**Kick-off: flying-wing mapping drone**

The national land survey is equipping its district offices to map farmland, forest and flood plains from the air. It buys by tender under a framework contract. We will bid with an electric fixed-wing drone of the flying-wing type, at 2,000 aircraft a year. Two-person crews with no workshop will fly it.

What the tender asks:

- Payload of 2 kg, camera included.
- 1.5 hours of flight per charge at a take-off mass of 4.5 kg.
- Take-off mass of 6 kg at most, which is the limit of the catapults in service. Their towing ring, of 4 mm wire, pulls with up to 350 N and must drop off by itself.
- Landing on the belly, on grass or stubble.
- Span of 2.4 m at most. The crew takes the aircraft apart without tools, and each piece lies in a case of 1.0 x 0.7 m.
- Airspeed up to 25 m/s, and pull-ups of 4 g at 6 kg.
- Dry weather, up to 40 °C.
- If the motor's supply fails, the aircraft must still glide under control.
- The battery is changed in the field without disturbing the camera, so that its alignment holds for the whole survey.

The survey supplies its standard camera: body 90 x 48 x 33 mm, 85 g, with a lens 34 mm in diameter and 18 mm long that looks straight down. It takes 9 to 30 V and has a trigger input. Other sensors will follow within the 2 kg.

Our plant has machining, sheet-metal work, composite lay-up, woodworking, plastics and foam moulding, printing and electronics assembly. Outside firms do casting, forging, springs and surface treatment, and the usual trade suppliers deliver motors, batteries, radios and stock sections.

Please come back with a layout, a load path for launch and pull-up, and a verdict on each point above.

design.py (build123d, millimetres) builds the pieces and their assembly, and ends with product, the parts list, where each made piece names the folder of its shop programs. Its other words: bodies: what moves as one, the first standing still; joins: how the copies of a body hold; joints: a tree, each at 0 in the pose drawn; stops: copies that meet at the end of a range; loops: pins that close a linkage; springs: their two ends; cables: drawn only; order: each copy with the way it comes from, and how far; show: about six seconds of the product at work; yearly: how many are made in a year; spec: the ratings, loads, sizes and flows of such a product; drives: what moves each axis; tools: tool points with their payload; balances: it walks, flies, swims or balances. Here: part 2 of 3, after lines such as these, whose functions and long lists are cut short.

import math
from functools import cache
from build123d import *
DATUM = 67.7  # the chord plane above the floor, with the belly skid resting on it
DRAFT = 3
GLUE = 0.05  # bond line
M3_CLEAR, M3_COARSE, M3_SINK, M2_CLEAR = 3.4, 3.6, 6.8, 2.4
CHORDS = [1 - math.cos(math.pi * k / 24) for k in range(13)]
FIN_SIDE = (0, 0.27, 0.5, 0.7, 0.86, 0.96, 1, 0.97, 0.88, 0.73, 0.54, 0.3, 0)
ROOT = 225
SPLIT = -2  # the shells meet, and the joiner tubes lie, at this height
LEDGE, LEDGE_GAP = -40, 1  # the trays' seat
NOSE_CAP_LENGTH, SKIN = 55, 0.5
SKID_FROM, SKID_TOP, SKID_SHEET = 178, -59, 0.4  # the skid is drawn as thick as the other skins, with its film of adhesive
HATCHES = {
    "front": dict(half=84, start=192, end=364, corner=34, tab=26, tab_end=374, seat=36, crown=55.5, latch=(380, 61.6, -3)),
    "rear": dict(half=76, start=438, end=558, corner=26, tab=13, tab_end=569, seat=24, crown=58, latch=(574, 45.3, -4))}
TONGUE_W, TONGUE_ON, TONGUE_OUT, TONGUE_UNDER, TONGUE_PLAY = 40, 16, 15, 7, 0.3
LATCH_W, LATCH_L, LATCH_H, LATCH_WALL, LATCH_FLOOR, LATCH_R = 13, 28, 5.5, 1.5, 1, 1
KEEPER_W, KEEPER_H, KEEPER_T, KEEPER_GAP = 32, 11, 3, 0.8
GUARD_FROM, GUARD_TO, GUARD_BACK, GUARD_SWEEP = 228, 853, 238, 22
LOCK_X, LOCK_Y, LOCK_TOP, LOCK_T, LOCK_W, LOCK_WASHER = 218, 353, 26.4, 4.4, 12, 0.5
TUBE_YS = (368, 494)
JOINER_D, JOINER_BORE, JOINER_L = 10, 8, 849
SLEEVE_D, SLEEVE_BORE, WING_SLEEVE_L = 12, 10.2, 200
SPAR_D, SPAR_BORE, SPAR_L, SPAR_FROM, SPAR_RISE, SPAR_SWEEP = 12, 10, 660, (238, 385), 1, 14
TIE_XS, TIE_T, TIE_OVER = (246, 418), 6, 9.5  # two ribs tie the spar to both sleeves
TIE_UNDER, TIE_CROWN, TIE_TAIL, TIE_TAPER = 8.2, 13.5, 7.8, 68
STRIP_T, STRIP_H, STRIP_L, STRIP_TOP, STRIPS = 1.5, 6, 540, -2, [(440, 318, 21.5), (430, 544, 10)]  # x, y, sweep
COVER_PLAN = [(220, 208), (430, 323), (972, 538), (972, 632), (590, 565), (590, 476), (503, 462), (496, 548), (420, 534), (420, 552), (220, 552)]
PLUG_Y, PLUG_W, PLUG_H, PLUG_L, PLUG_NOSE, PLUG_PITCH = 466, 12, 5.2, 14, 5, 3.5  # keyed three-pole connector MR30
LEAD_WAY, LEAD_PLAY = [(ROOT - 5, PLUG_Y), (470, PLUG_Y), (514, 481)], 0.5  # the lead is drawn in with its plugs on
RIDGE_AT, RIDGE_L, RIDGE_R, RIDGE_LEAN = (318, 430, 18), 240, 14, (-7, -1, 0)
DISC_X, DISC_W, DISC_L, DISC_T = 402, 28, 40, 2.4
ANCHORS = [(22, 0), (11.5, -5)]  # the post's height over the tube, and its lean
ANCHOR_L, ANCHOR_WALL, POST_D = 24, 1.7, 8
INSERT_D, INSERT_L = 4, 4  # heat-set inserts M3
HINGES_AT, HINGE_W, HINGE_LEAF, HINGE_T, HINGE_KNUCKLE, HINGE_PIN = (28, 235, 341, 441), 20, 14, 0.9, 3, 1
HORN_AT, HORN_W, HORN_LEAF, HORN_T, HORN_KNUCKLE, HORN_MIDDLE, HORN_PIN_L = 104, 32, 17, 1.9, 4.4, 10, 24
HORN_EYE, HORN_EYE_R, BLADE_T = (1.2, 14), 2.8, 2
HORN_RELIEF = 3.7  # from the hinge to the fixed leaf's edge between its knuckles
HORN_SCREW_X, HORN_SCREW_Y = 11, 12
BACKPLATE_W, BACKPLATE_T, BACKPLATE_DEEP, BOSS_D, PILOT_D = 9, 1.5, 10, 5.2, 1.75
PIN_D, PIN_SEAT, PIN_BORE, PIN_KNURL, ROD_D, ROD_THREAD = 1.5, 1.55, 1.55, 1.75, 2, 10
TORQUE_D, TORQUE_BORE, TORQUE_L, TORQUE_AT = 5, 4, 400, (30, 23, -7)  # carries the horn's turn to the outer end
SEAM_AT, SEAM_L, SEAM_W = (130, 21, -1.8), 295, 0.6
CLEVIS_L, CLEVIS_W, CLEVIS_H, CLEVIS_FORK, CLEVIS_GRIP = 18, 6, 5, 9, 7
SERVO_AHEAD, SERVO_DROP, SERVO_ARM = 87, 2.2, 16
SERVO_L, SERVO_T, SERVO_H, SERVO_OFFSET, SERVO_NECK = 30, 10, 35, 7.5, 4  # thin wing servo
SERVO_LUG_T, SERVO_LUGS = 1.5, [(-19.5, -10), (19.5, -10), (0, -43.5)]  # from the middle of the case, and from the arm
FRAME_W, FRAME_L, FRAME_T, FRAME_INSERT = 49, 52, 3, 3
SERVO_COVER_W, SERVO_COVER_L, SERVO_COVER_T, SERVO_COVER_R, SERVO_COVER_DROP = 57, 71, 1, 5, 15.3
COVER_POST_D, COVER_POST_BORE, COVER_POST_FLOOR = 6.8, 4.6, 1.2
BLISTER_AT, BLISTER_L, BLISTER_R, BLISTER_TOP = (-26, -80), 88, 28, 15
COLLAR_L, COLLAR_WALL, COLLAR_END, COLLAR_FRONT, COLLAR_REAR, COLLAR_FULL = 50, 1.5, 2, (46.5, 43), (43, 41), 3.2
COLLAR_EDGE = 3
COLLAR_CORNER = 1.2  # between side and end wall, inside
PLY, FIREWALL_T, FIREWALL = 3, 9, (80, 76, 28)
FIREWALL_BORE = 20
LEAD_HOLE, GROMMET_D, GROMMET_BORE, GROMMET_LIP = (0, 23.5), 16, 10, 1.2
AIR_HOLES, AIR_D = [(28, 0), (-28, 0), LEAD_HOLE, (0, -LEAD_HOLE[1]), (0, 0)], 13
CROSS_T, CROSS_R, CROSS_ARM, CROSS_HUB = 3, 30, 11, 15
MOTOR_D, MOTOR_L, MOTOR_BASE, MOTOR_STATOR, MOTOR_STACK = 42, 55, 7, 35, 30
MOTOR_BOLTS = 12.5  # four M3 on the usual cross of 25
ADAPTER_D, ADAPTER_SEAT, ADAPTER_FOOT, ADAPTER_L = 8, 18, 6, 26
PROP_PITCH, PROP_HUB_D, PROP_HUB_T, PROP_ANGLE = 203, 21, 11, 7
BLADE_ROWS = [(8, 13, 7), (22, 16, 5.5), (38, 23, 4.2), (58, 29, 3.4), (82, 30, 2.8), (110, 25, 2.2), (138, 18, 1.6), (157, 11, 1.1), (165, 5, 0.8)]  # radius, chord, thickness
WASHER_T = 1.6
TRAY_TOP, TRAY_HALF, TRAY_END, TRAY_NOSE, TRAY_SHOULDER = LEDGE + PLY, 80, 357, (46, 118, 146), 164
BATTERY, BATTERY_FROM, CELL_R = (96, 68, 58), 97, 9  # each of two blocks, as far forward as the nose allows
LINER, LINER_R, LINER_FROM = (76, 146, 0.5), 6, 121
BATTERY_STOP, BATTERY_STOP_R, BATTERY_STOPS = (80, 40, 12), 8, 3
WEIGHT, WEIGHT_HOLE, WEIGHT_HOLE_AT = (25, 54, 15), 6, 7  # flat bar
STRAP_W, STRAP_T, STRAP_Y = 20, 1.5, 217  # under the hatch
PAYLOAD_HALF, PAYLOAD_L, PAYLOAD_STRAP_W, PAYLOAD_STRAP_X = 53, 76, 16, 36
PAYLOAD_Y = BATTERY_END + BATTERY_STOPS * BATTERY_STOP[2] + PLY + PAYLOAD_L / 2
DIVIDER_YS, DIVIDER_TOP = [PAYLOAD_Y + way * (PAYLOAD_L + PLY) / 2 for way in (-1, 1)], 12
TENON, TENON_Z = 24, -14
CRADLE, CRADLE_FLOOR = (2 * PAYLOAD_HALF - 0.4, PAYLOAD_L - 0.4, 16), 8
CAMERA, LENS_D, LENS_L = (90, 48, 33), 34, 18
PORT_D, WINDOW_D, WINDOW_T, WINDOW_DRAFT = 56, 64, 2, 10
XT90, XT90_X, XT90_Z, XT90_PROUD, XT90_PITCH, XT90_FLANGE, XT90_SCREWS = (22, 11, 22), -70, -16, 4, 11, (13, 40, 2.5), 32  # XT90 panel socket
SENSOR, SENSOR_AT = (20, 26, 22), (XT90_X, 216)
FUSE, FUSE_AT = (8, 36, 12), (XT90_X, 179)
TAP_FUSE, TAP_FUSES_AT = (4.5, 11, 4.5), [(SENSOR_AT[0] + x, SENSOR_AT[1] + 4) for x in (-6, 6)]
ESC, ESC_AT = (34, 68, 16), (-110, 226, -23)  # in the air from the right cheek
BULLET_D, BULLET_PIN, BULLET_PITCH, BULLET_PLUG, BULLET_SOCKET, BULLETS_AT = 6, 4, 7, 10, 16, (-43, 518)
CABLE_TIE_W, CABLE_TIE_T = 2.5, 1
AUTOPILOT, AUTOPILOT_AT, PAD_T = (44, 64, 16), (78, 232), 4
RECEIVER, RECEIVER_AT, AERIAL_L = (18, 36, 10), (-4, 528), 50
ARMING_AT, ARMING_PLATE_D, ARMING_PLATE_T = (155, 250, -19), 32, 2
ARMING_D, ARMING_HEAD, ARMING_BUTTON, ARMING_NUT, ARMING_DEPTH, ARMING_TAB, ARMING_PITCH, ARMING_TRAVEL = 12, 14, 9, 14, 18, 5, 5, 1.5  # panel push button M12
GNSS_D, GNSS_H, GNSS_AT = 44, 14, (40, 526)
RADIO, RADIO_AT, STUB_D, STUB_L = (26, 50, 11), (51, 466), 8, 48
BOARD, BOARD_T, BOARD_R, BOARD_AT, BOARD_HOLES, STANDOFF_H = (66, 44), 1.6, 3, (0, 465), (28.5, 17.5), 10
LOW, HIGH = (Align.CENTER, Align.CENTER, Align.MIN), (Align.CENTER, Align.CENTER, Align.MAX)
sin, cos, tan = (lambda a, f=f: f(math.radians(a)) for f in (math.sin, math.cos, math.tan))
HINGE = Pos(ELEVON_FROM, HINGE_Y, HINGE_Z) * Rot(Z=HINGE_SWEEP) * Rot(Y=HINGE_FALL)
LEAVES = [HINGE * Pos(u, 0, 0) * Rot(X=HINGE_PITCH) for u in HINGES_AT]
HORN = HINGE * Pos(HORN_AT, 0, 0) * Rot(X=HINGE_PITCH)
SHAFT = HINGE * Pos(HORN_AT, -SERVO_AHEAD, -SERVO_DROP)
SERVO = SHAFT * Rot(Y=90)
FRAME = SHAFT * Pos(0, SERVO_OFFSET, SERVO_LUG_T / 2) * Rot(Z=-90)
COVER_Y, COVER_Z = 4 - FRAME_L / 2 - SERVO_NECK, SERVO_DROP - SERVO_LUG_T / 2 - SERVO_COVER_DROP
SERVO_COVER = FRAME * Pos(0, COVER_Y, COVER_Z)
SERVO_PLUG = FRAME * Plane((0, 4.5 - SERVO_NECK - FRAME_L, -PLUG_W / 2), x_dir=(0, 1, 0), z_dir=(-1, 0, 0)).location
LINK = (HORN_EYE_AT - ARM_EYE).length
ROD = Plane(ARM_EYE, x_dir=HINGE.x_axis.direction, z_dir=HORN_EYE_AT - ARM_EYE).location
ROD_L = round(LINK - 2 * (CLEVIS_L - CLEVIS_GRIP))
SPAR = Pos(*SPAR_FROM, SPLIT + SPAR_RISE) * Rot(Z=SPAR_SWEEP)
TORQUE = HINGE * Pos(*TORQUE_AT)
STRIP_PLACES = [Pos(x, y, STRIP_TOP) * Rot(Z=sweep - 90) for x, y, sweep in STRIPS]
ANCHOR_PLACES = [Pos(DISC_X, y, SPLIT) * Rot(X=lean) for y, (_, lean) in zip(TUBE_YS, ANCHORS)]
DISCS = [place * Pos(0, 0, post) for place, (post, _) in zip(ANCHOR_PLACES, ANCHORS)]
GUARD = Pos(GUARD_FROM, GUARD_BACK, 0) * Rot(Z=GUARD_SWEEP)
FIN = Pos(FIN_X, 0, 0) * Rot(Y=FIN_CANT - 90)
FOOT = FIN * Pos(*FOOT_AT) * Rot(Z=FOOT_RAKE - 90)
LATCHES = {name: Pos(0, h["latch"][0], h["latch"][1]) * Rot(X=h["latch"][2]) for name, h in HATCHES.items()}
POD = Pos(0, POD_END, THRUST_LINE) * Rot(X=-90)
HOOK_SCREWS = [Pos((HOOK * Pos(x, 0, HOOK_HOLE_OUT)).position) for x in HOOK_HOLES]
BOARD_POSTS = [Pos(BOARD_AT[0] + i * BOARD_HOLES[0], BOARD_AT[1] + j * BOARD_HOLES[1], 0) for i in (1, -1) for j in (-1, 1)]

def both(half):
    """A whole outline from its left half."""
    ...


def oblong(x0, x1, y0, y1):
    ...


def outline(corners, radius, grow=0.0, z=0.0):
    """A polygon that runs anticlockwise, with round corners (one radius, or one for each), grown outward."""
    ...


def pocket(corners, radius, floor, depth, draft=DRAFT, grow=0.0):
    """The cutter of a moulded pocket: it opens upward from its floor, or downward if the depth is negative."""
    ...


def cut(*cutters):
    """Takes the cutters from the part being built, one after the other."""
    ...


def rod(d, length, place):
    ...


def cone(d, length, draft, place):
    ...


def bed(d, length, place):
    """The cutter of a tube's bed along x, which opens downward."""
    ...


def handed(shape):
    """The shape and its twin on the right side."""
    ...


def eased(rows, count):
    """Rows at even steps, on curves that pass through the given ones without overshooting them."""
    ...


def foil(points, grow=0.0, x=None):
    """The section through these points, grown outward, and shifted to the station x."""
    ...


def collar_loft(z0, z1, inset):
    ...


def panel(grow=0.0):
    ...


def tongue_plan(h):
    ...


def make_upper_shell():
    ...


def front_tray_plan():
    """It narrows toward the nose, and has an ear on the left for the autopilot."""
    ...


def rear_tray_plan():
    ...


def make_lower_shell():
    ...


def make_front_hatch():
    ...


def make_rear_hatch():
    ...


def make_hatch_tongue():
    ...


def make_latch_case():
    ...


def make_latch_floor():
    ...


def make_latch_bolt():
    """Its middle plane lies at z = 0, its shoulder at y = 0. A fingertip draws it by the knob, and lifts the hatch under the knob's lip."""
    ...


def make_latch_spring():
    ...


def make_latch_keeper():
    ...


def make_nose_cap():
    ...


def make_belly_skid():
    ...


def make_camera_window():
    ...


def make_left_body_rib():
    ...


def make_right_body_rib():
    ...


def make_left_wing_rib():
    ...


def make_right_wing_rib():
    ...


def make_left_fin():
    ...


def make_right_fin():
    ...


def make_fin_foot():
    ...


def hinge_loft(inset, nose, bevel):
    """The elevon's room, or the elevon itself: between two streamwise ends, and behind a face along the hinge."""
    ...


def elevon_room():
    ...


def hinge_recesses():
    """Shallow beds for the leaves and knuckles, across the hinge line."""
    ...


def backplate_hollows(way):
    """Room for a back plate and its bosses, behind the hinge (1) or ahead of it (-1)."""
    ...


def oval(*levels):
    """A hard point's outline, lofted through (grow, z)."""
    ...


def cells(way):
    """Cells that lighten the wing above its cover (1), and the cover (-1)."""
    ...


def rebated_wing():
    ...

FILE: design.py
@cache
def wing_blank():
    with BuildPart() as blister:
        with BuildSketch():
            Ellipse(BLISTER_R, BLISTER_L / 2)
            split(bisect_by=Plane.YZ)
        revolve(axis=Axis.Y)
        split(bisect_by=Plane.XY.offset(BLISTER_R - 12))
    with BuildPart() as ridge:
        with BuildSketch():
            Ellipse(RIDGE_L / 2, RIDGE_R)
            split(bisect_by=Plane.ZX)
        revolve(axis=Axis.X)
        split(bisect_by=Plane.XY.offset(RIDGE_R - 3))
    with BuildPart() as wing:
        add(rebated_wing())
        add(Pos(*RIDGE_AT) * Rot(*RIDGE_LEAN) * Pos(0, 0, -RIDGE_R) * ridge.part)
        add(HINGE * Pos(HORN_AT + BLISTER_AT[0], BLISTER_AT[1], BLISTER_TOP - BLISTER_R) * blister.part)
        cut(*[place * oval((0.4, 0), (1.2, 6)) for place in DISCS])
        cut(*hinge_recesses())
    return wing.part


def tube_beds():
    return [rod(SLEEVE_D + 2 * GLUE, WING_SLEEVE_L + 5.2, Pos(ROOT - 5, y, SPLIT) * Rot(Y=90)) for y in TUBE_YS]


def anchor_plan(y):
    half = SLEEVE_D / 2 + ANCHOR_WALL + 0.2
    return oblong(DISC_X - ANCHOR_L / 2 - 0.2, DISC_X + ANCHOR_L / 2 + 0.2, y - half, y + half)


def tie_plan(x):
    return oblong(x, x + TIE_T, TUBE_YS[0] - TIE_OVER - 0.5, TUBE_YS[1] + TIE_OVER + 0.5)


def tie_corners(past=0):
    """In the plane across the span, about the tubes' height."""
    front, rear, fall = TUBE_YS[0] - TIE_OVER - past, TUBE_YS[1] + TIE_OVER + past, (TIE_CROWN - TIE_TAIL) / TIE_TAPER
    return [(rear, -TIE_UNDER), (rear, TIE_TAIL - past * fall), (rear - past - TIE_TAPER, TIE_CROWN), (front, TIE_CROWN), (front, -TIE_UNDER)]


def lead_duct(way):
    """The servo lead's way from the root: its upper half (1) or its lower one (-1)."""
    half, high = PLUG_W / 2 + LEAD_PLAY, PLUG_H / 2 + LEAD_PLAY
    return pocket([(x, y - half) for x, y in LEAD_WAY] + [(x, y + half) for x, y in LEAD_WAY[::-1]], 0, SPLIT + way * high, -way * 22)


@cache
def wing_hollows():
    """Channels and pockets that open downward."""
    cutters = [hinge_loft(0, -0.8, -DRAFT), pocket(COVER_PLAN, 4, SPLIT, -25), *tube_beds(), bed(SPAR_D, SPAR_L, SPAR), *cells(1), lead_duct(1)]
    for y, place, (post, lean) in zip(TUBE_YS, ANCHOR_PLACES, ANCHORS):
        cutters.append(pocket(anchor_plan(y), 1, SPLIT + SLEEVE_D / 2 + ANCHOR_WALL + 0.3, -12))
        cutters.append(cone(POST_D + 0.2, post, 1.5 + abs(lean), place * Pos(0, 0, post + 0.5) * Rot(X=180)))
    cutters += [place * pocket(oblong(-STRIP_T / 2, STRIP_T / 2, 0, STRIP_L), 0, 0, -15, 1, GLUE) for place in STRIP_PLACES]
    for x in TIE_XS:
        slot = Plane.YZ.offset(x - 1).location * Pos(0, SPLIT) * pocket(tie_corners(5), 0, 0, TIE_T + 2, 0, 0.3)
        cutters.append(slot & pocket(tie_plan(x), 0, SPLIT + TIE_CROWN + 0.2, -20, 1, GLUE))
    cutters.append(FRAME * pocket(oblong(-FRAME_W / 2, FRAME_W / 2, -SERVO_NECK - FRAME_L, 5), 2, FRAME_T, -25, grow=0.3))
    cutters.append(FRAME * pocket(oblong(-SERVO_L / 2, SERVO_L / 2, -SERVO_NECK - SERVO_H, 4), 1, (SERVO_T - SERVO_LUG_T) / 2 + 0.3, -6, grow=0.6))
    cutters.append(SHAFT * pocket(oblong(-3.2, 3.2, -10, 10), 1.5, SERVO_ARM + 2, -SERVO_ARM))  # the arm's slot
    cutters.append(SERVO_COVER * pocket(oblong(-SERVO_COVER_W / 2, SERVO_COVER_W / 2, -SERVO_COVER_L / 2, SERVO_COVER_L / 2), SERVO_COVER_R, 0, -6, grow=0.6))
    return cutters + backplate_hollows(-1)


@cache
def make_left_wing():
    with BuildPart() as wing:
        add(wing_blank())
        cut(*wing_hollows())
    return wing.part


def make_right_wing():
    return mirror(make_left_wing(), Plane.YZ)


def cover_room():
    return pocket(COVER_PLAN, 4, SPLIT, -25, grow=-0.1)


def cover_recesses():
    rings = [pocket(anchor_plan(y), 1, SPLIT - SLEEVE_D / 2 - ANCHOR_WALL - 0.1, 12) for y in TUBE_YS]
    slots = [pocket(tie_plan(x), 0, SPLIT - TIE_UNDER - 0.1, 12, 1, GLUE) for x in TIE_XS]
    return [*tube_beds(), rod(SPAR_D + 2 * GLUE, SPAR_L + 0.4, SPAR * Pos(-0.2, 0, 0) * Rot(Y=90)), *rings, *slots, *cells(-1), lead_duct(-1)]


@cache
def make_left_spar_cover():
    with BuildPart() as cover:
        add(rebated_wing())
        add(cover_room(), mode=Mode.INTERSECT)
        cut(*cover_recesses())
    return cover.part


def make_right_spar_cover():
    return mirror(make_left_spar_cover(), Plane.YZ)


def elevon_recesses():
    """In its upper face: the hinges' beds and a shallow seam."""
    return [*hinge_recesses(), HINGE * Pos(*SEAM_AT) * pocket(oblong(0, SEAM_L, -SEAM_W / 2, SEAM_W / 2), 0, 0, 2, 20)]


@cache
def elevon_blank():
    with BuildPart() as elevon:
        add(panel())
        add(elevon_room(), mode=Mode.INTERSECT)
        cut(*elevon_recesses())
    return elevon.part


@cache
def make_left_elevon():
    with BuildPart() as elevon:
        add(elevon_blank())
        cut(*backplate_hollows(1), bed(TORQUE_D, TORQUE_L, TORQUE))
    return elevon.part


def make_right_elevon():
    return mirror(make_left_elevon(), Plane.YZ)


def guard_form(grow, past):
    """The leading edge ahead of the guard's rim, in the guard's frame."""
    back = lambda x: GUARD_BACK + (x - GUARD_FROM) * tan(GUARD_SWEEP)
    plan = [(GUARD_TO, 150), (GUARD_TO, back(GUARD_TO)), (GUARD_FROM, back(GUARD_FROM)), (GUARD_FROM, 150)]
    return GUARD.inverse() * (panel(grow) & pocket(plan, 0, -40, 80, 0, past))


@cache
def make_left_guard():
    with BuildPart() as guard:
        add(guard_form(GLUE + SKIN, 0))
        add(guard_form(GLUE, 1), mode=Mode.SUBTRACT)
    return guard.part


def make_right_guard():
    return mirror(make_left_guard(), Plane.YZ)


def make_tie_rib():
    """The same rib serves at both stations, with a hole for the spar at each."""
    spar_ys = [SPAR_FROM[1] + (x + TIE_T / 2 - SPAR_FROM[0]) * tan(SPAR_SWEEP) for x in TIE_XS]
    with BuildPart() as rib:
        with BuildSketch():
            add(Face(outline(tie_corners(), [6, 6, 0, 6, 6])))
            with Locations(*[(y, 0) for y in TUBE_YS]):
                Circle(SLEEVE_D / 2 + 0.1, mode=Mode.SUBTRACT)
            with Locations(*[(y, SPAR_RISE) for y in spar_ys]):
                SlotOverall(SPAR_D / cos(SPAR_SWEEP) + TIE_T * tan(SPAR_SWEEP) + 0.2, SPAR_D + 0.2, mode=Mode.SUBTRACT)  # the spar crosses at its sweep
            with Locations((PLUG_Y, 0)):
                RectangleRounded(PLUG_W + 2 * LEAD_PLAY, PLUG_H + 2 * LEAD_PLAY, 1, mode=Mode.SUBTRACT)  # the servo's lead
        extrude(amount=TIE_T)
    return rib.part


def anchor_bores():
    return [cone(SLEEVE_D + 2 * GLUE, ANCHOR_L, 0.6, Rot(Y=90 * way)) for way in (1, -1)]


def anchor(post):
    """A ring round the wing's sleeve, with a post that reaches up to the hard point."""
    with BuildPart() as part:
        Cylinder(SLEEVE_D / 2 + ANCHOR_WALL, ANCHOR_L, rotation=(0, 90, 0))
        Cone(POST_D / 2 + post * tan(1), POST_D / 2, post, align=LOW)
        cut(*anchor_bores())
        with Locations((0, 0, post)):
            Cylinder(INSERT_D / 2, INSERT_L + 0.5, align=HIGH, mode=Mode.SUBTRACT)
            Cone(INSERT_D / 2 - 0.1 - post * tan(1), INSERT_D / 2 - 0.1, post, align=HIGH, mode=Mode.SUBTRACT)
    return part.part


def make_front_anchor():
    return anchor(ANCHORS[0][0])


def make_rear_anchor():
    return anchor(ANCHORS[1][0])


def make_hard_point():
    with BuildPart() as disc:
        add(oval((0, 0), (-0.1, DISC_T - 0.5), (-0.8, DISC_T)))
        with Locations((0, 0, DISC_T)):
            CounterSinkHole(M3_CLEAR / 2, M3_SINK / 2, counter_sink_angle=90)
    return disc.part


def horn_leaf(way, knuckles):
    """A screwed leaf behind the hinge (1) or ahead of it (-1), with knuckles from x0 to x1."""
    near, far = sorted((way * (HORN_KNUCKLE / 2 + 0.5), way * HORN_LEAF))
    with BuildPart() as leaf:
        with BuildSketch():
            with Locations((0, (near + far) / 2)):
                RectangleRounded(HORN_W, far - near, 2.5)
            for x0, x1 in knuckles:
                with Locations(((x0 + x1) / 2, way * 2.5)):
                    Rectangle(x1 - x0, 5)
        extrude(amount=HORN_T)
        for x0, x1 in knuckles:
            add(rod(HORN_KNUCKLE, x1 - x0, Pos(x0, 0, 0) * Rot(Y=90)))
        with Locations((0, way * HORN_SCREW_Y, 0)), GridLocations(2 * HORN_SCREW_X, 0, 2, 1):
            Cylinder(1.2, 3 * HORN_T, mode=Mode.SUBTRACT)
    return leaf.part


def horn_blank():
    (y, z), r = HORN_EYE, HORN_EYE_R
    with BuildPart() as blade:
        with BuildSketch(Plane.YZ):
            with BuildLine():
                front, back = (y - r * cos(2), z + r * sin(2)), (y + r * cos(40), z + r * sin(40))
                Polyline(front, (-1.9, 1.05), (HORN_LEAF - 2, 1.05), back)
                ThreePointArc(back, (y, z + r), front)
            make_face()
        extrude(amount=BLADE_T, both=True)
        add(Solid.make_loft([outline(oblong(-half, half, -5, 20), 0, 0, h) for half, h in ((BLADE_T / 2 + 0.15, 0), (BLADE_T / 2 - 0.1, z + 4))], ruled=True), mode=Mode.INTERSECT)
    with BuildPart() as horn:
        add(horn_leaf(1, [(-HORN_MIDDLE / 2, HORN_MIDDLE / 2)]))
        add(blade.part)
    return horn.part


def make_horn():
    """Both bores are drilled, for 0.05 of play on their pins."""
    with BuildPart() as horn:
        add(horn_blank())
        with Locations((0, 0, 0), (0, *HORN_EYE)):
            Cylinder(PIN_BORE / 2, HORN_W, rotation=(0, 90, 0), mode=Mode.SUBTRACT)
    return horn.part


def make_horn_leaf():
    """The foot of the horn's blade swings into the relief between its knuckles as the elevon rises."""
    near, far = HORN_MIDDLE / 2 + 0.2, HORN_PIN_L / 2
    with BuildPart() as leaf:
        add(horn_leaf(-1, [(-far, -near), (near, far)]))
        with BuildSketch():
            Rectangle(2 * near, 2 * HORN_RELIEF)
        extrude(amount=HORN_T, mode=Mode.SUBTRACT)
        Cylinder(PIN_SEAT / 2, HORN_W, rotation=(0, 90, 0), mode=Mode.SUBTRACT)
    return leaf.part


def make_back_plate():
    with BuildPart() as plate:
        with BuildSketch():
            RectangleRounded(HORN_W - 1, BACKPLATE_W, 3)
        extrude(amount=BACKPLATE_T, taper=2)
        with BuildSketch(Plane.XY.offset(BACKPLATE_T)):
            with GridLocations(2 * HORN_SCREW_X, 0, 2, 1):
                Circle(BOSS_D / 2)
        extrude(amount=BACKPLATE_DEEP - BACKPLATE_T, taper=1)
        with GridLocations(2 * HORN_SCREW_X, 0, 2, 1):
            Cylinder(PILOT_D / 2, BACKPLATE_DEEP, align=LOW, mode=Mode.SUBTRACT)
    return plate.part


def make_pushrod():
    with BuildPart() as pushrod:
        Cylinder(ROD_D / 2, ROD_L, align=LOW)
    return pushrod.part


def make_servo_frame():
    half, end = SERVO_L / 2 + 0.2, -SERVO_NECK - SERVO_H - 0.2
    corners = [(FRAME_W / 2, -SERVO_NECK - FRAME_L), (FRAME_W / 2, -SERVO_NECK), (half, -SERVO_NECK), (half, end)]
    with BuildPart() as frame:
        with BuildSketch():
            add(Face(outline(both(corners), [3, 2, 1, 0, 0, 1, 2, 3])))
            with Locations(*SERVO_LUGS):
                Circle(FRAME_INSERT / 2, mode=Mode.SUBTRACT)
        extrude(amount=FRAME_T)
    return frame.part


def cover_bores():
    """The screws' wells, which open on the outside of the servo cover."""
    top = -COVER_Z - SERVO_LUG_T
    places = [Pos(x, y - COVER_Y, top - COVER_POST_FLOOR) for x, y in SERVO_LUGS]
    return [cone(COVER_POST_BORE, top + 1, 1, p * Rot(X=180)) + rod(M2_CLEAR, COVER_POST_FLOOR + 1, p * Pos(0, 0, -1)) for p in places]


def make_servo_cover():
    """Its three posts stand on the servo's lugs, so that the same screws hold both."""
    top = -COVER_Z - SERVO_LUG_T
    with BuildPart() as cover:
        with BuildSketch():
            RectangleRounded(SERVO_COVER_W, SERVO_COVER_L, SERVO_COVER_R)
        extrude(amount=-SERVO_COVER_T)
        with Locations(*[(x, y - COVER_Y) for x, y in SERVO_LUGS]):
            Cone(COVER_POST_D / 2 + top * tan(1), COVER_POST_D / 2, top, align=LOW)
        cut(*cover_bores())
    return cover.part


# ---------------------------------------------------------------- motor mount and trays

def mount_holes():
    return [(CROSS_R * cos(a), CROSS_R * sin(a)) for a in range(45, 360, 90)]


def collar_room():
    with BuildPart() as room:
        add(collar_loft(-1, COLLAR_L - COLLAR_END, COLLAR_WALL))
        fillet(room.edges().group_by(Axis.Z)[-1], COLLAR_CORNER)
    return room.part


def make_motor_collar():
    with BuildPart() as collar:
        add(collar_loft(0, COLLAR_L, 0))
        fillet(collar.edges().group_by(Axis.Z)[-1], COLLAR_EDGE)
        add(collar_room(), mode=Mode.SUBTRACT)
        with BuildSketch(Plane.XY.offset(COLLAR_L)):
            with Locations(*AIR_HOLES):
                Circle(AIR_D / 2)
            with Locations(*mount_holes()):
                Circle(2.25)
        extrude(amount=-COLLAR_END, mode=Mode.SUBTRACT)
    return collar.part


def make_firewall():
    with BuildPart() as wall:
        with BuildSketch():
            RectangleRounded(*FIREWALL)
            with Locations(*AIR_HOLES):
                Circle(AIR_D / 2, mode=Mode.SUBTRACT)
            with GridLocations(0, 2 * LEAD_HOLE[1], 1, 2):
                Circle(GROMMET_D / 2 + 1, mode=Mode.SUBTRACT)  # room for the grommet, whichever way up the wall goes in
            Circle(FIREWALL_BORE / 2, mode=Mode.SUBTRACT)
            with Locations(*mount_holes()):
                Circle(6.5 / 2, mode=Mode.SUBTRACT)  # pilot holes for the inserts M4
        extrude(amount=FIREWALL_T)
    return wall.part


@cache
def cross_outline():
    with BuildSketch() as plan:
        Circle(CROSS_HUB)
        for turn in (0, 90):
            SlotCenterToCenter(2 * CROSS_R, CROSS_ARM, rotation=turn)
        fillet([v for v in plan.vertices() if math.hypot(v.X, v.Y) < CROSS_HUB + 1], 4)
        Circle(5, mode=Mode.SUBTRACT)
        with PolarLocations(CROSS_R, 4):
            Circle(2.25, mode=Mode.SUBTRACT)
    return plan.sketch


def make_motor_cross():
    with BuildPart() as cross:
        extrude(cross_outline(), amount=CROSS_T)
        with Locations(Plane.XY.rotated((180, 0, 0))), PolarLocations(MOTOR_BOLTS, 4):
            CounterSinkHole(M3_CLEAR / 2, M3_SINK / 2, counter_sink_angle=90)
    return cross.part


@cache
def battery_tray_outline():
    with BuildSketch() as plan:
        add(Face(outline(*front_tray_plan())))
        with Locations((0, STRAP_Y)), GridLocations(BATTERY[0] + STRAP_T, 0, 2, 1):
            RectangleRounded(4, STRAP_W + 0.6, 0.5, mode=Mode.SUBTRACT)  # for the battery's strap
        with Locations((0, PAYLOAD_Y)):
            Circle(PORT_D / 2, mode=Mode.SUBTRACT)
            with GridLocations(2 * PAYLOAD_STRAP_X, CAMERA[1] + STRAP_T, 2, 2):
                RectangleRounded(PAYLOAD_STRAP_W + 0.6, 4, 0.5, mode=Mode.SUBTRACT)  # for the payload's
            with GridLocations(0, PAYLOAD_L + PLY, 1, 2):
                Rectangle(TENON + 0.2, PLY + 0.2, mode=Mode.SUBTRACT)  # the dividers' mortises
        with Locations((0, 232)), GridLocations(42, 0, 2, 1):
            RectangleRounded(34, 54, 8, mode=Mode.SUBTRACT)
        with Locations((-61, 246), (64, 288)):
            SlotOverall(24, 12, rotation=90, mode=Mode.SUBTRACT)  # leads cross under the tray
    return plan.sketch


def make_battery_tray():
    with BuildPart() as tray:
        extrude(battery_tray_outline(), amount=PLY)
        with Locations(*[Pos(0, 0, PLY - LEDGE) * place for place in HOOK_SCREWS]):
            CounterSinkHole(M3_CLEAR / 2, M3_SINK / 2, counter_sink_angle=90)
    return tray.part


def make_battery_liner():
    """The battery slides on it, and it keeps the heads of the hook's screws from the cells."""
    with BuildPart() as liner:
        with BuildSketch():
            RectangleRounded(*LINER[:2], LINER_R)
        extrude(amount=LINER[2])
    return liner.part


def make_battery_stop():
    """These pads pass the catapult's jerk on to the divider. Each one that is moved ahead of the battery trims the balance aft."""
    with BuildPart() as stop:
        with BuildSketch():
            RectangleRounded(*BATTERY_STOP[:2], BATTERY_STOP_R)
        extrude(amount=BATTERY_STOP[2])
    return stop.part


def make_nose_weight():
    """It slides into the nose ahead of the battery, which keeps it there; a hook in its hole draws it out."""
    with BuildPart() as weight:
        Box(*WEIGHT, align=(Align.CENTER, Align.MAX, Align.MIN))
        with Locations((0, -WEIGHT_HOLE_AT, WEIGHT[2])):
            Hole(WEIGHT_HOLE / 2)
    return weight.part


def make_avionics_tray():
    with BuildPart() as tray:
        with BuildSketch():
            add(Face(outline(*rear_tray_plan())))
            with Locations(*BOARD_POSTS):
                Circle(M3_CLEAR / 2, mode=Mode.SUBTRACT)
            with Locations(BOARD_AT):
                RectangleRounded(44, 42, 8, mode=Mode.SUBTRACT)
            with Locations(GNSS_AT):
                Circle(GNSS_D / 2 - 8, mode=Mode.SUBTRACT)
            with Locations((-48, 474)):
                RectangleRounded(20, 44, 8, mode=Mode.SUBTRACT)
            with Locations((BULLETS_AT[0], BULLETS_AT[1] - BULLET_SOCKET / 2)), GridLocations(3 * BULLET_PITCH + CABLE_TIE_T, 0, 2, 1):
                RectangleRounded(3, CABLE_TIE_W + 1.5, 0.5, mode=Mode.SUBTRACT)
        extrude(amount=PLY)
    return tray.part


def make_divider():
    """Two of them are the ends of the payload's box; the front one carries the battery's socket."""
    corners = [(TENON / 2, LEDGE), (TENON / 2, TRAY_TOP), (TRAY_HALF, TRAY_TOP), (TRAY_HALF, DIVIDER_TOP)]
    with BuildPart() as divider:
        with BuildSketch():
            add(Face(outline(both(corners), [0, 0, 0, 5, 5, 0, 0, 0])))
            with Locations((0, TENON_Z)):
                with GridLocations(2 * PAYLOAD_HALF + PLY, 0, 2, 1):
                    Rectangle(PLY + 0.2, TENON + 0.2, mode=Mode.SUBTRACT)  # the cheeks' mortises
                with GridLocations(46, 0, 2, 1):
                    RectangleRounded(34, 26, 8, mode=Mode.SUBTRACT)
            with Locations((XT90_X, XT90_Z), (-XT90_X, XT90_Z)):
                Rectangle(XT90[1] + 0.4, XT90[2] + 0.4, mode=Mode.SUBTRACT)  # the socket, or leads
                with GridLocations(0, XT90_SCREWS, 1, 2):
                    Circle(M3_CLEAR / 2, mode=Mode.SUBTRACT)
        extrude(amount=PLY)
    return divider.part


def make_payload_cheek():
    """A side of the payload's box, cut down in the middle for fingers and leads."""
    end, low, high = PAYLOAD_L / 2, TENON_Z - TENON / 2, TENON_Z + TENON / 2
    corners = [(end, TRAY_TOP), (end, low), (end + PLY, low), (end + PLY, high), (end, high), (end, DIVIDER_TOP), (end - 12, DIVIDER_TOP), (end - 20, TENON_Z)]
    radii = [0, 0, 0, 0, 0, 0, 4, 8]
    with BuildPart() as cheek:
        with BuildSketch():
            add(Face(outline(both(corners), radii + radii[::-1])))
        extrude(amount=PLY)
    return cheek.part


def cradle_hollows():
    """The camera's seat, the lens's hole and four notches for the straps."""
    half, edge = PAYLOAD_STRAP_W / 2 + 0.3, CAMERA[1] / 2 - 0.5
    notch = pocket(oblong(PAYLOAD_STRAP_X - half, PAYLOAD_STRAP_X + half, edge, CRADLE[1]), 0, -1, CRADLE[2] + 2)
    return [pocket(oblong(-CAMERA[0] / 2, CAMERA[0] / 2, -CAMERA[1] / 2, CAMERA[1] / 2), 4, CRADLE_FLOOR, CRADLE[2], grow=0.1),
            cone(LENS_D + 4, CRADLE_FLOOR + 2, DRAFT, Pos(0, 0, -1)), *handed(notch), *handed(notch.mirror(Plane.XZ))]


def make_camera_cradle():
    """It centres the camera over the window, and damps it."""
    with BuildPart() as cradle:
        with BuildSketch():
            RectangleRounded(*CRADLE[:2], 3)
        extrude(amount=CRADLE[2], taper=DRAFT)
        cut(*cradle_hollows())
    return cradle.part


def make_regulator_board():
    with BuildPart() as board:
        with BuildSketch():
            RectangleRounded(*BOARD, BOARD_R)
            with GridLocations(2 * BOARD_HOLES[0], 2 * BOARD_HOLES[1], 2, 2):
                Circle(1.6, mode=Mode.SUBTRACT)
        extrude(amount=BOARD_T)
    return board.part


# ---------------------------------------------------------------- bought units

def tube(d, bore, length):
    with BuildPart() as part:
        with BuildSketch():
            Circle(d / 2)
            Circle(bore / 2, mode=Mode.SUBTRACT)
        extrude(amount=length)
    return part.part


def make_joiner():
    with BuildPart() as joiner:
        add(tube(JOINER_D, JOINER_BORE, JOINER_L))
        chamfer(joiner.edges().filter_by(GeomType.CIRCLE).group_by(SortBy.RADIUS)[-1], 0.8)
    return joiner.part


def make_body_sleeve():
    return tube(SLEEVE_D, SLEEVE_BORE, 2 * ROOT)


def make_wing_sleeve():
    return tube(SLEEVE_D, SLEEVE_BORE, WING_SLEEVE_L)


def make_spar():
    return tube(SPAR_D, SPAR_BORE, SPAR_L)


def make_torque_tube():
    return tube(TORQUE_D, TORQUE_BORE, TORQUE_L)


def make_strip():
    with BuildPart() as strip:
        Box(STRIP_T, STRIP_L, STRIP_H, align=(Align.CENTER, Align.MIN, Align.MAX))
    return strip.part


def hinge_leaf(way, knuckles):
    with BuildPart() as leaf:
        with BuildSketch():
            near = HINGE_KNUCKLE / 2 + 0.3
            with Locations((0, way * (near + HINGE_LEAF) / 2)):
                RectangleRounded(HINGE_W, HINGE_LEAF - near, 1)
            for x0, x1 in knuckles:
                with Locations(((x0 + x1) / 2, way * 2)):
                    Rectangle(x1 - x0, 4)
        extrude(amount=HINGE_T)
        for x0, x1 in knuckles:
            add(rod(HINGE_KNUCKLE, x1 - x0, Pos(x0, 0, 0) * Rot(Y=90)))
    return leaf.part


def make_hinge_fixed_leaf():
    with BuildPart() as leaf:
        add(hinge_leaf(-1, [(-HINGE_W / 2, -HINGE_W / 4), (HINGE_W / 4, HINGE_W / 2)]))
        Cylinder(HINGE_PIN / 2, HINGE_W - 1, rotation=(0, 90, 0))
    return leaf.part


def make_hinge_moving_leaf():
    with BuildPart() as leaf:
        add(hinge_leaf(1, [(0.1 - HINGE_W / 4, HINGE_W / 4 - 0.1)]))
        Cylinder(HINGE_PIN / 2 + 0.05, HINGE_W, rotation=(0, 90, 0), mode=Mode.SUBTRACT)
    return leaf.part


def make_clevis():
    """The pin lies along x at the origin; the rod leaves along +z."""
    with BuildPart() as clevis:
        with BuildSketch(Plane.YZ):
            with Locations((0, CLEVIS_FORK / 2)):
                SlotCenterToCenter(CLEVIS_FORK, CLEVIS_H, rotation=90)
        extrude(amount=CLEVIS_W / 2, both=True)
        with Locations((0, 0, CLEVIS_FORK)):
            Cylinder(2.1, CLEVIS_L - CLEVIS_FORK, align=LOW)
            Box(BLADE_T + 0.4, 2 * CLEVIS_H, 2 * CLEVIS_FORK, align=HIGH, mode=Mode.SUBTRACT)
        with Locations((0, 0, CLEVIS_L)):
            Cylinder(ROD_D / 2, CLEVIS_GRIP + 1, align=HIGH, mode=Mode.SUBTRACT)
        Cylinder(PIN_SEAT / 2, 2 * CLEVIS_W, rotation=(0, 90, 0), mode=Mode.SUBTRACT)
        add(rod(PIN_KNURL - 0.05, CLEVIS_W, Rot(Y=90)), mode=Mode.SUBTRACT)  # as the pin's knurl leaves it
    return clevis.part

def make_servo_case():
    """The output's axis is z, with the arm at z = 0."""
    with BuildPart() as case:
        with BuildSketch(Plane.XY.offset(-SERVO_NECK)):
            with Locations((0, SERVO_OFFSET)):
                RectangleRounded(SERVO_T, SERVO_L, 1.5)
        extrude(amount=-SERVO_H)
        with BuildSketch(Plane.YZ):
            for y, z in SERVO_LUGS:
                with Locations((SERVO_OFFSET + y, z)):
                    Circle(3.5)
                with Locations((SERVO_OFFSET + y * 0.85, z + (0 if y else 3))):
                    Rectangle(*((6, 7) if y else (7, 6)))
                with Locations((SERVO_OFFSET + y, z)):
                    Circle(1.2, mode=Mode.SUBTRACT)
        extrude(amount=SERVO_LUG_T / 2, both=True)
        with Locations((0, 0, -SERVO_NECK)):
            Cylinder(4.3, 1, align=LOW)
            Cylinder(2.55, 12.2, mode=Mode.SUBTRACT)
    return case.part


def make_servo_output():
    with BuildPart() as output:
        with BuildSketch():
            Circle(4)
            with Locations((0, SERVO_ARM)):
                Circle(2.5)
            Polygon((3.9, 0), (2.45, SERVO_ARM), (-2.45, SERVO_ARM), (-3.9, 0), align=None)
            with Locations((0, SERVO_ARM)):
                Circle(PIN_BORE / 2, mode=Mode.SUBTRACT)
        extrude(amount=BLADE_T / 2, both=True)
        Cylinder(4, SERVO_NECK - 1.1, align=HIGH)
        Cylinder(2.5, SERVO_NECK + 6, align=HIGH)
        Cylinder(2.2, 2.2, align=LOW)  # the arm's screw
    return output.part


def make_motor_base():
    with BuildPart() as base:
        with BuildSketch():
            Circle(MOTOR_D / 2 - 1)
            with PolarLocations(MOTOR_D / 2 - 1, 4, 45):
                Circle(9.5, mode=Mode.SUBTRACT)
        extrude(amount=MOTOR_BASE)
        Cylinder(8, MOTOR_L - 11, align=LOW)  # the tube of the two ball bearings
        with PolarLocations(MOTOR_BOLTS, 4):
            Cylinder(1.5, MOTOR_BASE, align=LOW, mode=Mode.SUBTRACT)
        Cylinder(2.55, MOTOR_L, align=LOW, mode=Mode.SUBTRACT)
    return base.part


def make_motor_stator():
    with BuildPart() as stator:
        with Locations((0, 0, MOTOR_BASE + 4 + MOTOR_STACK / 2)):
            Cylinder(MOTOR_STATOR / 2, MOTOR_STACK)
            Cylinder(MOTOR_STATOR / 2 - 1.5, MOTOR_STACK + 6)  # the coils' heads
            Cylinder(8, MOTOR_L, mode=Mode.SUBTRACT)
            with PolarLocations(MOTOR_STATOR * 0.42, 12):
                Box(MOTOR_STATOR * 0.3, 1.4, MOTOR_L, mode=Mode.SUBTRACT)
    return stator.part


def make_motor_bell():
    r, bore, top = MOTOR_D / 2, MOTOR_STATOR / 2 + 0.4, MOTOR_L - ADAPTER_FOOT
    with BuildPart() as bell:
        with BuildSketch(Plane.XZ):
            Polygon((0, 1), (2.5, 1), (2.5, top - 4.9), (6, top - 4.9), (6, top - 3), (bore, top - 3), (bore, MOTOR_BASE + 0.5), (r, MOTOR_BASE + 0.5), (r, top - 2), (r - 2, top),
                    (0, top), align=None)
        revolve(axis=Axis.Z)
        with Locations((0, 0, top)), PolarLocations(13.5, 6):
            Cylinder(3.5, 7, mode=Mode.SUBTRACT)  # air windows
    return bell.part


def make_propeller_adapter():
    """The propeller's seat lies at z = 0."""
    r, seat = ADAPTER_D / 2, ADAPTER_SEAT / 2
    return turned((0, -ADAPTER_FOOT), (seat, -ADAPTER_FOOT), (seat, 0), (r, 0), (r, ADAPTER_L - 0.8), (r - 0.8, ADAPTER_L), (0, ADAPTER_L))


def make_propeller():
    """It pushes toward -z, and turns right-handed about that way."""
    def blade_section(r, chord, thick):
        angle = min(math.degrees(math.atan2(PROP_PITCH, 2 * math.pi * r)), 8 + 0.8 * r)
        side = lambda high: [(chord * (s - 0.42), -high * f - math.copysign(0.15, high) * s) for s, f in zip(CHORDS[::2], FIN_SIDE[::2])]
        flat = side(0.65 * thick)[::-1] + side(-0.35 * thick)[1:]
        return foil([Vector(r, y * cos(angle) - z * sin(angle), PROP_HUB_T / 2 + y * sin(angle) + z * cos(angle)) for y, z in flat])
    blade = Solid.make_loft([blade_section(*r) for r in eased(BLADE_ROWS, 14)])
    with BuildPart() as propeller:
        Cylinder(PROP_HUB_D / 2, PROP_HUB_T, align=LOW)
        with PolarLocations(0, 2):
            add(blade)
        Cylinder(ADAPTER_D / 2 + 0.03, 3 * PROP_HUB_T, mode=Mode.SUBTRACT)
    return propeller.part


def cased(size, corner=2.0, edge=0.8):
    """A unit in a plain case, standing on z = 0."""
    with BuildPart() as unit:
        with BuildSketch():
            RectangleRounded(size[0], size[1], corner)
        extrude(amount=size[2])
        fillet(unit.edges().group_by(Axis.Z)[-1], edge)
    return unit.part


def make_battery():
    with BuildPart() as pack:
        with BuildSketch(Plane.XZ):
            RectangleRounded(BATTERY[0], BATTERY[2], CELL_R, align=(Align.CENTER, Align.MIN))
        extrude(amount=BATTERY[1] / 2, both=True)
        fillet(pack.faces().filter_by(Axis.Y).edges(), 3)
    return pack.part


def make_fuse():
    return cased(FUSE)


def make_tap_fuse():
    return cased(TAP_FUSE, 1)


def strap(across, high, corner, width):
    """It runs over what it holds, and back under the tray."""
    with BuildPart() as band:
        with BuildSketch(Plane.XZ):
            for grow, mode in ((STRAP_T, Mode.ADD), (0, Mode.SUBTRACT)):
                add(Face(outline(oblong(-across / 2, across / 2, -PLY, high), [0.5, corner, corner, 0.5], grow)), mode=mode)
        extrude(amount=width / 2, both=True)
    return band.part


def make_battery_strap():
    return strap(BATTERY[0], LINER[2] + BATTERY[2], CELL_R, STRAP_W)


def make_payload_strap():
    return strap(CAMERA[1], CRADLE_FLOOR + CAMERA[2], 2, PAYLOAD_STRAP_W)


def make_camera():
    """It looks down."""
    with BuildPart() as camera:
        add(cased(CAMERA, 4, 2))
        Cylinder(LENS_D / 2, LENS_L, align=HIGH)
        with Locations((0, 0, -LENS_L)):
            Cylinder(LENS_D / 2 - 5, 2, align=LOW, mode=Mode.SUBTRACT)
    return camera.part


def keyed(w, l, grow=0.0):
    """A connector's section, with the corners of one end cut off as its key."""
    key = w / 4
    return Face(outline(both([(w / 2, -l / 2), (w / 2, l / 2 - key), (w / 2 - key, l / 2)]), 0, grow))


def keyed_plug(w, l, length, nose, wall):
    """The mating face lies at z = 0, and the nose points to -z."""
    with BuildPart() as plug:
        extrude(keyed(w, l), amount=length)
        extrude(keyed(w, l, 0.02 - wall), amount=-nose)
        chamfer(plug.edges().group_by(Axis.Z)[0], wall * 0.6)  # lead-in
    return plug.part


def keyed_socket(w, l, length, nose, wall):
    with BuildPart() as socket:
        extrude(keyed(w, l), amount=-length)
        extrude(keyed(w, l, -wall), amount=-nose - 0.5, mode=Mode.SUBTRACT)
    return socket.part


def make_battery_plug():
    return keyed_plug(XT90[1], XT90[2], XT90[0], 10, 1.5)


def make_battery_socket():
    """Its flange lies against the front of the divider, so that pulling the plug presses it on the plywood."""
    with BuildPart() as socket:
        add(keyed_socket(XT90[1], XT90[2], XT90[0], 10, 1.5))
        with BuildSketch(Plane.XY.offset(-XT90_PROUD - PLY)):
            RectangleRounded(*XT90_FLANGE[:2], 4)
            add(keyed(XT90[1], XT90[2], -0.5), mode=Mode.SUBTRACT)
            with GridLocations(0, XT90_SCREWS, 1, 2):
                Circle(1.6, mode=Mode.SUBTRACT)
        extrude(amount=-XT90_FLANGE[2])
    return socket.part


def make_bullet_plug():
    """The mating face lies at z = 0."""
    r, pin = BULLET_D / 2, BULLET_PIN / 2 + 0.02
    return turned((0, -9), (pin - 0.6, -9), (pin, -8), (pin, 0), (r, 0), (r, BULLET_PLUG), (0, BULLET_PLUG))


def make_bullet_socket():
    with BuildPart() as socket:
        with BuildSketch():
            SlotOverall(3 * BULLET_PITCH, BULLET_PITCH)
        extrude(amount=-BULLET_SOCKET)
        with GridLocations(BULLET_PITCH, 0, 3, 1):
            Cylinder(BULLET_PIN / 2, 10, align=HIGH, mode=Mode.SUBTRACT)
    return socket.part


def make_cable_tie():
    half, r = 1.5 * BULLET_PITCH, BULLET_PITCH / 2
    with BuildPart() as tie:
        with BuildSketch(Plane.XZ):
            for grow, mode in ((CABLE_TIE_T, Mode.ADD), (0, Mode.SUBTRACT)):
                add(Face(outline(oblong(-half, half, -PLY, BULLET_PITCH), [0.5, r, r, 0.5], grow)), mode=mode)
        extrude(amount=CABLE_TIE_W / 2, both=True)
        with Locations((0, 0, BULLET_PITCH + CABLE_TIE_T / 2)):
            Box(5, 4.7, 3.6, align=LOW)  # the ratchet's head
    return tie.part


def make_grommet():
    r, groove, lip = GROMMET_BORE / 2, AIR_D / 2, GROMMET_D / 2
    return turned((r, -GROMMET_LIP), (lip - 0.6, -GROMMET_LIP), (lip, -0.5), (lip, 0), (groove, 0), (groove, COLLAR_END), (lip, COLLAR_END),
                  (lip, COLLAR_END + 0.5), (lip - 0.6, COLLAR_END + GROMMET_LIP), (r, COLLAR_END + GROMMET_LIP))


def make_current_sensor():
    return cased(SENSOR)


def make_speed_controller():
    with BuildPart() as esc:
        add(cased(ESC, 3, 1.5))
        with Locations((0, 0, ESC[2])), GridLocations(4, 0, 7, 1):
            Box(2, ESC[1] - 20, 3, align=HIGH, mode=Mode.SUBTRACT)  # heat sink
    return esc.part


def make_autopilot():
    return cased(AUTOPILOT, 4, 2)


def make_damping_pad():
    with BuildPart() as pad:
        with BuildSketch():
            RectangleRounded(AUTOPILOT[0] - 4, AUTOPILOT[1] - 4, 4)
        extrude(amount=PAD_T)
    return pad.part


def make_receiver():
    with BuildPart() as receiver:
        add(cased(RECEIVER))
        for way in (-1, 1):  # two aerials at right angles, in guide tubes
            add(rod(2, AERIAL_L, Pos(4 * way, RECEIVER[1] / 2 - 4, RECEIVER[2] - 2) * Rot(Y=45 * way)))
    return receiver.part


def make_arming_switch():
    """The head seats on the plate at z = 0."""
    r, head = ARMING_D / 2, ARMING_HEAD / 2
    with BuildPart() as switch:
        add(turned((0, -ARMING_DEPTH), (r - 1, -ARMING_DEPTH), (r - 1, -12), (r, -12), (r, 0), (head, 0), (head, 0.7), (head - 0.8, 1.5), (0, 1.5)))
        with Locations((0, 0, -1.1 - ARMING_TRAVEL)):
            Cylinder(ARMING_BUTTON / 2 + 0.1, 9, align=LOW, mode=Mode.SUBTRACT)
        with Locations((0, 0, -ARMING_DEPTH)), GridLocations(0, ARMING_PITCH, 1, 2):
            Box(2.2, 0.5, ARMING_TAB, align=HIGH)
    return switch.part


def make_arming_button():
    with BuildPart() as button:
        with Locations((0, 0, -1)):
            Cylinder(ARMING_BUTTON / 2, 2.8, align=LOW)
        fillet(button.edges().sort_by(Axis.Z)[-1], 0.25)
    return button.part


def make_arming_nut():
    with BuildPart() as nut:
        with BuildSketch(Plane.XY.offset(-ARMING_PLATE_T)):
            RegularPolygon(ARMING_NUT / 2, 6, major_radius=False)
            Circle(ARMING_D / 2 + 0.04, mode=Mode.SUBTRACT)
        extrude(amount=-3)
    return nut.part


def make_satellite_receiver():
    with BuildPart() as puck:
        Cylinder(GNSS_D / 2, GNSS_H, align=LOW)
        fillet(puck.edges().group_by(Axis.Z)[-1], 5)
    return puck.part


def make_telemetry_radio():
    with BuildPart() as radio:
        add(cased(RADIO))
        with Locations((0, -8, RADIO[2])):
            Cylinder(STUB_D / 2, STUB_L, align=LOW)  # upright helical antenna
        fillet(radio.edges().group_by(Axis.Z)[-1], 3)
    return radio.part


def make_wing_plug():
    return keyed_plug(PLUG_H, PLUG_W, PLUG_L, PLUG_NOSE, 0.8)


def make_wing_socket():
    return keyed_socket(PLUG_H, PLUG_W, PLUG_L, PLUG_NOSE, 0.8)


# ---------------------------------------------------------------- fasteners

def turned(*profile):
    with BuildPart() as part:
        with BuildSketch(Plane.XZ):
            Polygon(*profile, align=None)
        revolve(axis=Axis.Z)
    return part.part


def socket_screw(profile, across, top, depth):
    with BuildPart() as screw:
        add(turned(*profile))
        with BuildSketch(Plane.XY.offset(top)):
            RegularPolygon(across / 2, 6, major_radius=False)
        extrude(amount=-depth, mode=Mode.SUBTRACT)
    return screw.part


def countersunk_m3(length):
    return socket_screw([(0, -length), (1.2, -length), (1.5, 0.3 - length), (1.5, -1.86), (3.36, 0), (0, 0)], 2, 0, 1.3)


def pan_screw(d, length, head, high, point):
    with BuildPart() as screw:
        add(turned((0, -length), (d / 2 - point[0], -length), (d / 2, point[1] - length), (d / 2, 0), (head / 2, 0), (head / 2, high / 2), (head * 0.31, high), (0, high)))
        with Locations((0, 0, high)), PolarLocations(0, 2, angular_range=180):
            Box(head * 0.5, head * 0.12, high * 0.6, align=HIGH, mode=Mode.SUBTRACT)
    return screw.part


def make_hard_point_screw():
    return countersunk_m3(6)


def make_motor_screw():
    return countersunk_m3(8)


def make_hook_screw():
    return countersunk_m3(10)


def make_socket_screw():
    return pan_screw(3, 10, 5.6, 2.4, (0.35, 0.36))


def make_nut():
    with BuildPart() as nut:
        with BuildSketch():
            RegularPolygon(5.5 / 2, 6, major_radius=False)
        extrude(amount=4)
        add(turned((1.5, 0), (2.75, 0), (3.2, 0.35), (3.2, 2.05), (2.75, 2.4), (2.6, 2.4), (2.2, 4), (1.5, 4)), mode=Mode.INTERSECT)
    return nut.part


def make_mount_screw():
    return socket_screw([(0, -16), (1.55, -16), (2, -15.5), (2, 0), (3.5, 0), (3.5, 3.6), (3.15, 4), (0, 4)], 3, 4, 2.2)


def make_board_screw():
    return pan_screw(3, 6, 5.6, 2.4, (0.35, 0.36))


def make_horn_screw():
    return pan_screw(2.2, 9.5, 4.2, 1.8, (0.9, 1.76))


def make_servo_screw():
    return pan_screw(2, 5, 4, 1.6, (0.25, 0.24))


def make_wing_lock_screw():
    with BuildPart() as screw:
        add(turned((0, -8), (1.2, -8), (1.5, -7.7), (1.5, 0), (3, 0), (3, 5), (5.7, 5), (6, 5.3), (6, 7.2), (5.7, 7.5), (0, 7.5)))
        with Locations((0, 0, 6.25)), PolarLocations(6, 34):
            Box(0.6, 0.6, 2.5, rotation=(0, 0, 45), mode=Mode.SUBTRACT)  # knurl
    return screw.part


def make_insert():
    return turned((1.5, -INSERT_L), (INSERT_D / 2, -INSERT_L), (INSERT_D / 2, 0), (1.5, 0))


def make_servo_insert():
    return turned((1, -FRAME_T), (FRAME_INSERT / 2, -FRAME_T), (FRAME_INSERT / 2, 0), (1, 0))


def make_horn_pin():
    r = PIN_D / 2
    return turned((0, 0), (r - 0.15, 0), (r, 0.15), (r, HORN_PIN_L - 0.15), (r - 0.15, HORN_PIN_L), (0, HORN_PIN_L))


def make_clevis_pin():
    r, crest, knurl = PIN_D / 2, PIN_KNURL / 2, 1.7
    with BuildPart() as pin:
        add(turned((0, 0), (r - 0.15, 0), (r, 0.15), (r, CLEVIS_W - knurl), (crest, CLEVIS_W - knurl), (crest, CLEVIS_W), (1.3, CLEVIS_W), (1.3, CLEVIS_W + 0.5), (0, CLEVIS_W + 0.5)))
        with Locations((0, 0, CLEVIS_W - knurl)), PolarLocations(crest, 10):
            Box(0.15, 0.15, knurl, rotation=(0, 0, 45), align=LOW, mode=Mode.SUBTRACT)  # knurl
    return pin.part


def make_wing_lock_washer():
    return tube(7, 3.2, LOCK_WASHER)


def make_standoff():
    with BuildPart() as standoff:
        with BuildSketch():
            RegularPolygon(5.5 / 2, 6, major_radius=False)
            Circle(1.5, mode=Mode.SUBTRACT)
        extrude(amount=STANDOFF_H)
    return standoff.part


def make_wood_insert():
    with BuildPart() as insert:
        add(turned((2, -6.8), (2.9, -6.8), (4, -6), (4, 0), (5, 0), (5, 1.2), (2, 1.2)))
        with BuildSketch(Plane.XY.offset(1.2)):
            RegularPolygon(2.1, 6, major_radius=False)
        extrude(amount=-3, mode=Mode.SUBTRACT)
    return insert.part


def make_propeller_washer():
    return tube(16, 8.4, WASHER_T)


def make_lock_nut():
    with BuildPart() as nut:
        with BuildSketch():
            RegularPolygon(2, 6, major_radius=False)
            Circle(ROD_D / 2, mode=Mode.SUBTRACT)
        extrude(amount=1.6)
    return nut.part


def make_propeller_nut():
    with BuildPart() as nut:
        with BuildSketch():
            RegularPolygon(13 / 2, 6, major_radius=False)
        extrude(amount=9.2)
        add(turned((4, 0), (6.5, 0), (7.6, 0.8), (7.6, 6), (6.5, 6.8), (6.1, 6.8), (5.2, 9.2), (4, 9.2)), mode=Mode.INTERSECT)
    return nut.part


# ---------------------------------------------------------------- assembly

LIFT = Pos(0, 0, DATUM)


def left(place=Location()):
    return LIFT * place


def right(place=Location()):
    """The twin of a place on the left side."""
    p = Plane(place)
    flip = lambda v: Vector(-v.X, v.Y, v.Z)
    return LIFT * Plane(flip(p.origin), x_dir=-flip(p.x_dir), z_dir=flip(p.z_dir)).location


def pair(piece, *places):
    """Copies on the left side, then their twins on the right."""
    return [side(place) * piece for side in (left, right) for place in places]


def copies(piece, *places):
    return [LIFT * place * piece for place in places]


ALONG_SPAN, UPSIDE_DOWN = Rot(Y=90), Rot(X=180)
BOLT_Z = -(LATCH_WALL + LATCH_H) / 2
BOARD_Z = TRAY_TOP + STANDOFF_H
LOCK = Pos(LOCK_X, LOCK_Y, LOCK_TOP)
PLUG = Pos(ROOT, PLUG_Y, SPLIT) * ALONG_SPAN
FIREWALL_AT = POD * Pos(0, 0, COLLAR_L - COLLAR_END - FIREWALL_T)
BATTERY_PLUG = Plane((XT90_X, DIVIDER_YS[0] + PLY / 2 + XT90_PROUD, XT90_Z), x_dir=(-1, 0, 0), z_dir=(0, 1, 0)).location
SOCKET_SCREWS = [BATTERY_PLUG * Pos(0, way * XT90_SCREWS / 2, -XT90_PROUD) for way in (-1, 1)]
BULLETS = [Pos(BULLETS_AT[0] + k * BULLET_PITCH, BULLETS_AT[1], TRAY_TOP + BULLET_PITCH / 2) * Rot(X=-90) for k in (-1, 0, 1)]
CLEVISES = [ROD, ROD * Pos(0, 0, LINK) * UPSIDE_DOWN]

if __name__ == "__main__":
    assembly = Compound(children=[
        LIFT * make_lower_shell(),  # Lower shell-1
        LIFT * make_upper_shell(),  # Upper shell-1
        LIFT * make_front_hatch(),  # Front hatch-1
        LIFT * make_rear_hatch(),  # Rear hatch-1
        *copies(make_hatch_tongue(), *[Pos(0, tongue_plan(h)[1], h["seat"] - TONGUE_UNDER - PLY) for h in HATCHES.values()]),  # Hatch tongue
        *copies(make_latch_case(), *LATCHES.values()),  # Latch case
        *copies(make_latch_floor(), *[p * Pos(0, 0, -LATCH_H - LATCH_FLOOR) for p in LATCHES.values()]),  # Latch floor
        *copies(make_latch_bolt(), *[p * Pos(0, -LATCH_WALL, BOLT_Z) for p in LATCHES.values()]),  # Latch bolt
        *copies(make_latch_spring(), *[p * Pos(0, LATCH_WALL - LATCH_L, BOLT_Z) * Rot(X=-90) for p in LATCHES.values()]),  # Latch spring
        *copies(make_latch_keeper(), *[p * Pos(0, KEEPER_GAP + KEEPER_T, 0) * Rot(X=90) for p in LATCHES.values()]),  # Latch keeper
        LIFT * make_nose_cap(),  # Nose cap-1
        LIFT * make_belly_skid(),  # Belly skid-1
        LIFT * Pos(0, PAYLOAD_Y, SKID_TOP - WINDOW_T) * make_camera_window(),  # Camera window-1
        LIFT * make_left_body_rib(),  # Left body rib-1
        LIFT * make_right_body_rib(),  # Right body rib-1
        left(FIN) * make_left_fin(),  # Left fin-1
        right(FIN) * make_right_fin(),  # Right fin-1
        *pair(make_fin_foot(), FOOT),  # Fin foot
        *copies(make_body_sleeve(), *[Pos(-ROOT, y, SPLIT) * ALONG_SPAN for y in TUBE_YS]),  # Body sleeve
        *copies(make_joiner(), *[Pos(-JOINER_L / 2, y, SPLIT) * ALONG_SPAN for y in TUBE_YS]),  # Joiner
        *pair(make_wing_socket(), PLUG, SERVO_PLUG),  # Wing socket
        *pair(make_wing_lock_screw(), LOCK),  # Wing lock screw
        *pair(make_wing_lock_washer(), LOCK * Pos(0, 0, -LOCK_WASHER)),  # Wing lock washer
        LIFT * make_left_wing(),  # Left wing-1
        LIFT * make_right_wing(),  # Right wing-1
        LIFT * make_left_spar_cover(),  # Left spar cover-1
        LIFT * make_right_spar_cover(),  # Right spar cover-1
        LIFT * make_left_wing_rib(),  # Left wing rib-1
        LIFT * make_right_wing_rib(),  # Right wing rib-1
        left(GUARD) * make_left_guard(),  # Left guard-1
        right(GUARD) * make_right_guard(),  # Right guard-1
        *pair(make_wing_sleeve(), *[Pos(ROOT, y, SPLIT) * ALONG_SPAN for y in TUBE_YS]),  # Wing sleeve
        *pair(make_spar(), SPAR * ALONG_SPAN),  # Spar
        *copies(make_tie_rib(), *[Plane.YZ.offset(x).location * Pos(0, SPLIT) for x in (*TIE_XS, *[-x - TIE_T for x in TIE_XS])]),  # Tie rib
        *pair(make_strip(), *STRIP_PLACES),  # Stiffening strip
        *pair(make_front_anchor(), ANCHOR_PLACES[0]),  # Front anchor
        *pair(make_rear_anchor(), ANCHOR_PLACES[1]),  # Rear anchor
        *pair(make_hard_point(), *DISCS),  # Hard point
        *pair(make_hard_point_screw(), *[p * Pos(0, 0, DISC_T) for p in DISCS]),  # Hard point screw, nylon patch
        *pair(make_insert(), *DISCS, LOCK * Pos(0, 0, -LOCK_T - 0.2)),  # Insert
        *pair(make_wing_plug(), PLUG, SERVO_PLUG),  # Wing plug
        LIFT * make_left_elevon(),  # Left elevon-1
        LIFT * make_right_elevon(),  # Right elevon-1
        *pair(make_torque_tube(), TORQUE * ALONG_SPAN),  # Torque tube
        *pair(make_hinge_fixed_leaf(), *LEAVES),  # Hinge fixed leaf
        *pair(make_hinge_moving_leaf(), *LEAVES),  # Hinge moving leaf
        *pair(make_horn(), HORN),  # Horn
        *pair(make_horn_leaf(), HORN),  # Horn leaf
        *pair(make_horn_pin(), HORN * Pos(-HORN_PIN_L / 2, 0, 0) * ALONG_SPAN),  # Horn pin
        *pair(make_back_plate(), *[HORN * Pos(0, way * HORN_SCREW_Y, -BACKPLATE_DEEP) for way in (-1, 1)]),  # Back plate
        *pair(make_horn_screw(), *[HORN * Pos(x, way * HORN_SCREW_Y, HORN_T) for way in (-1, 1) for x in (-HORN_SCREW_X, HORN_SCREW_X)]),  # Horn screw
        *pair(make_servo_case(), SERVO),  # Servo case
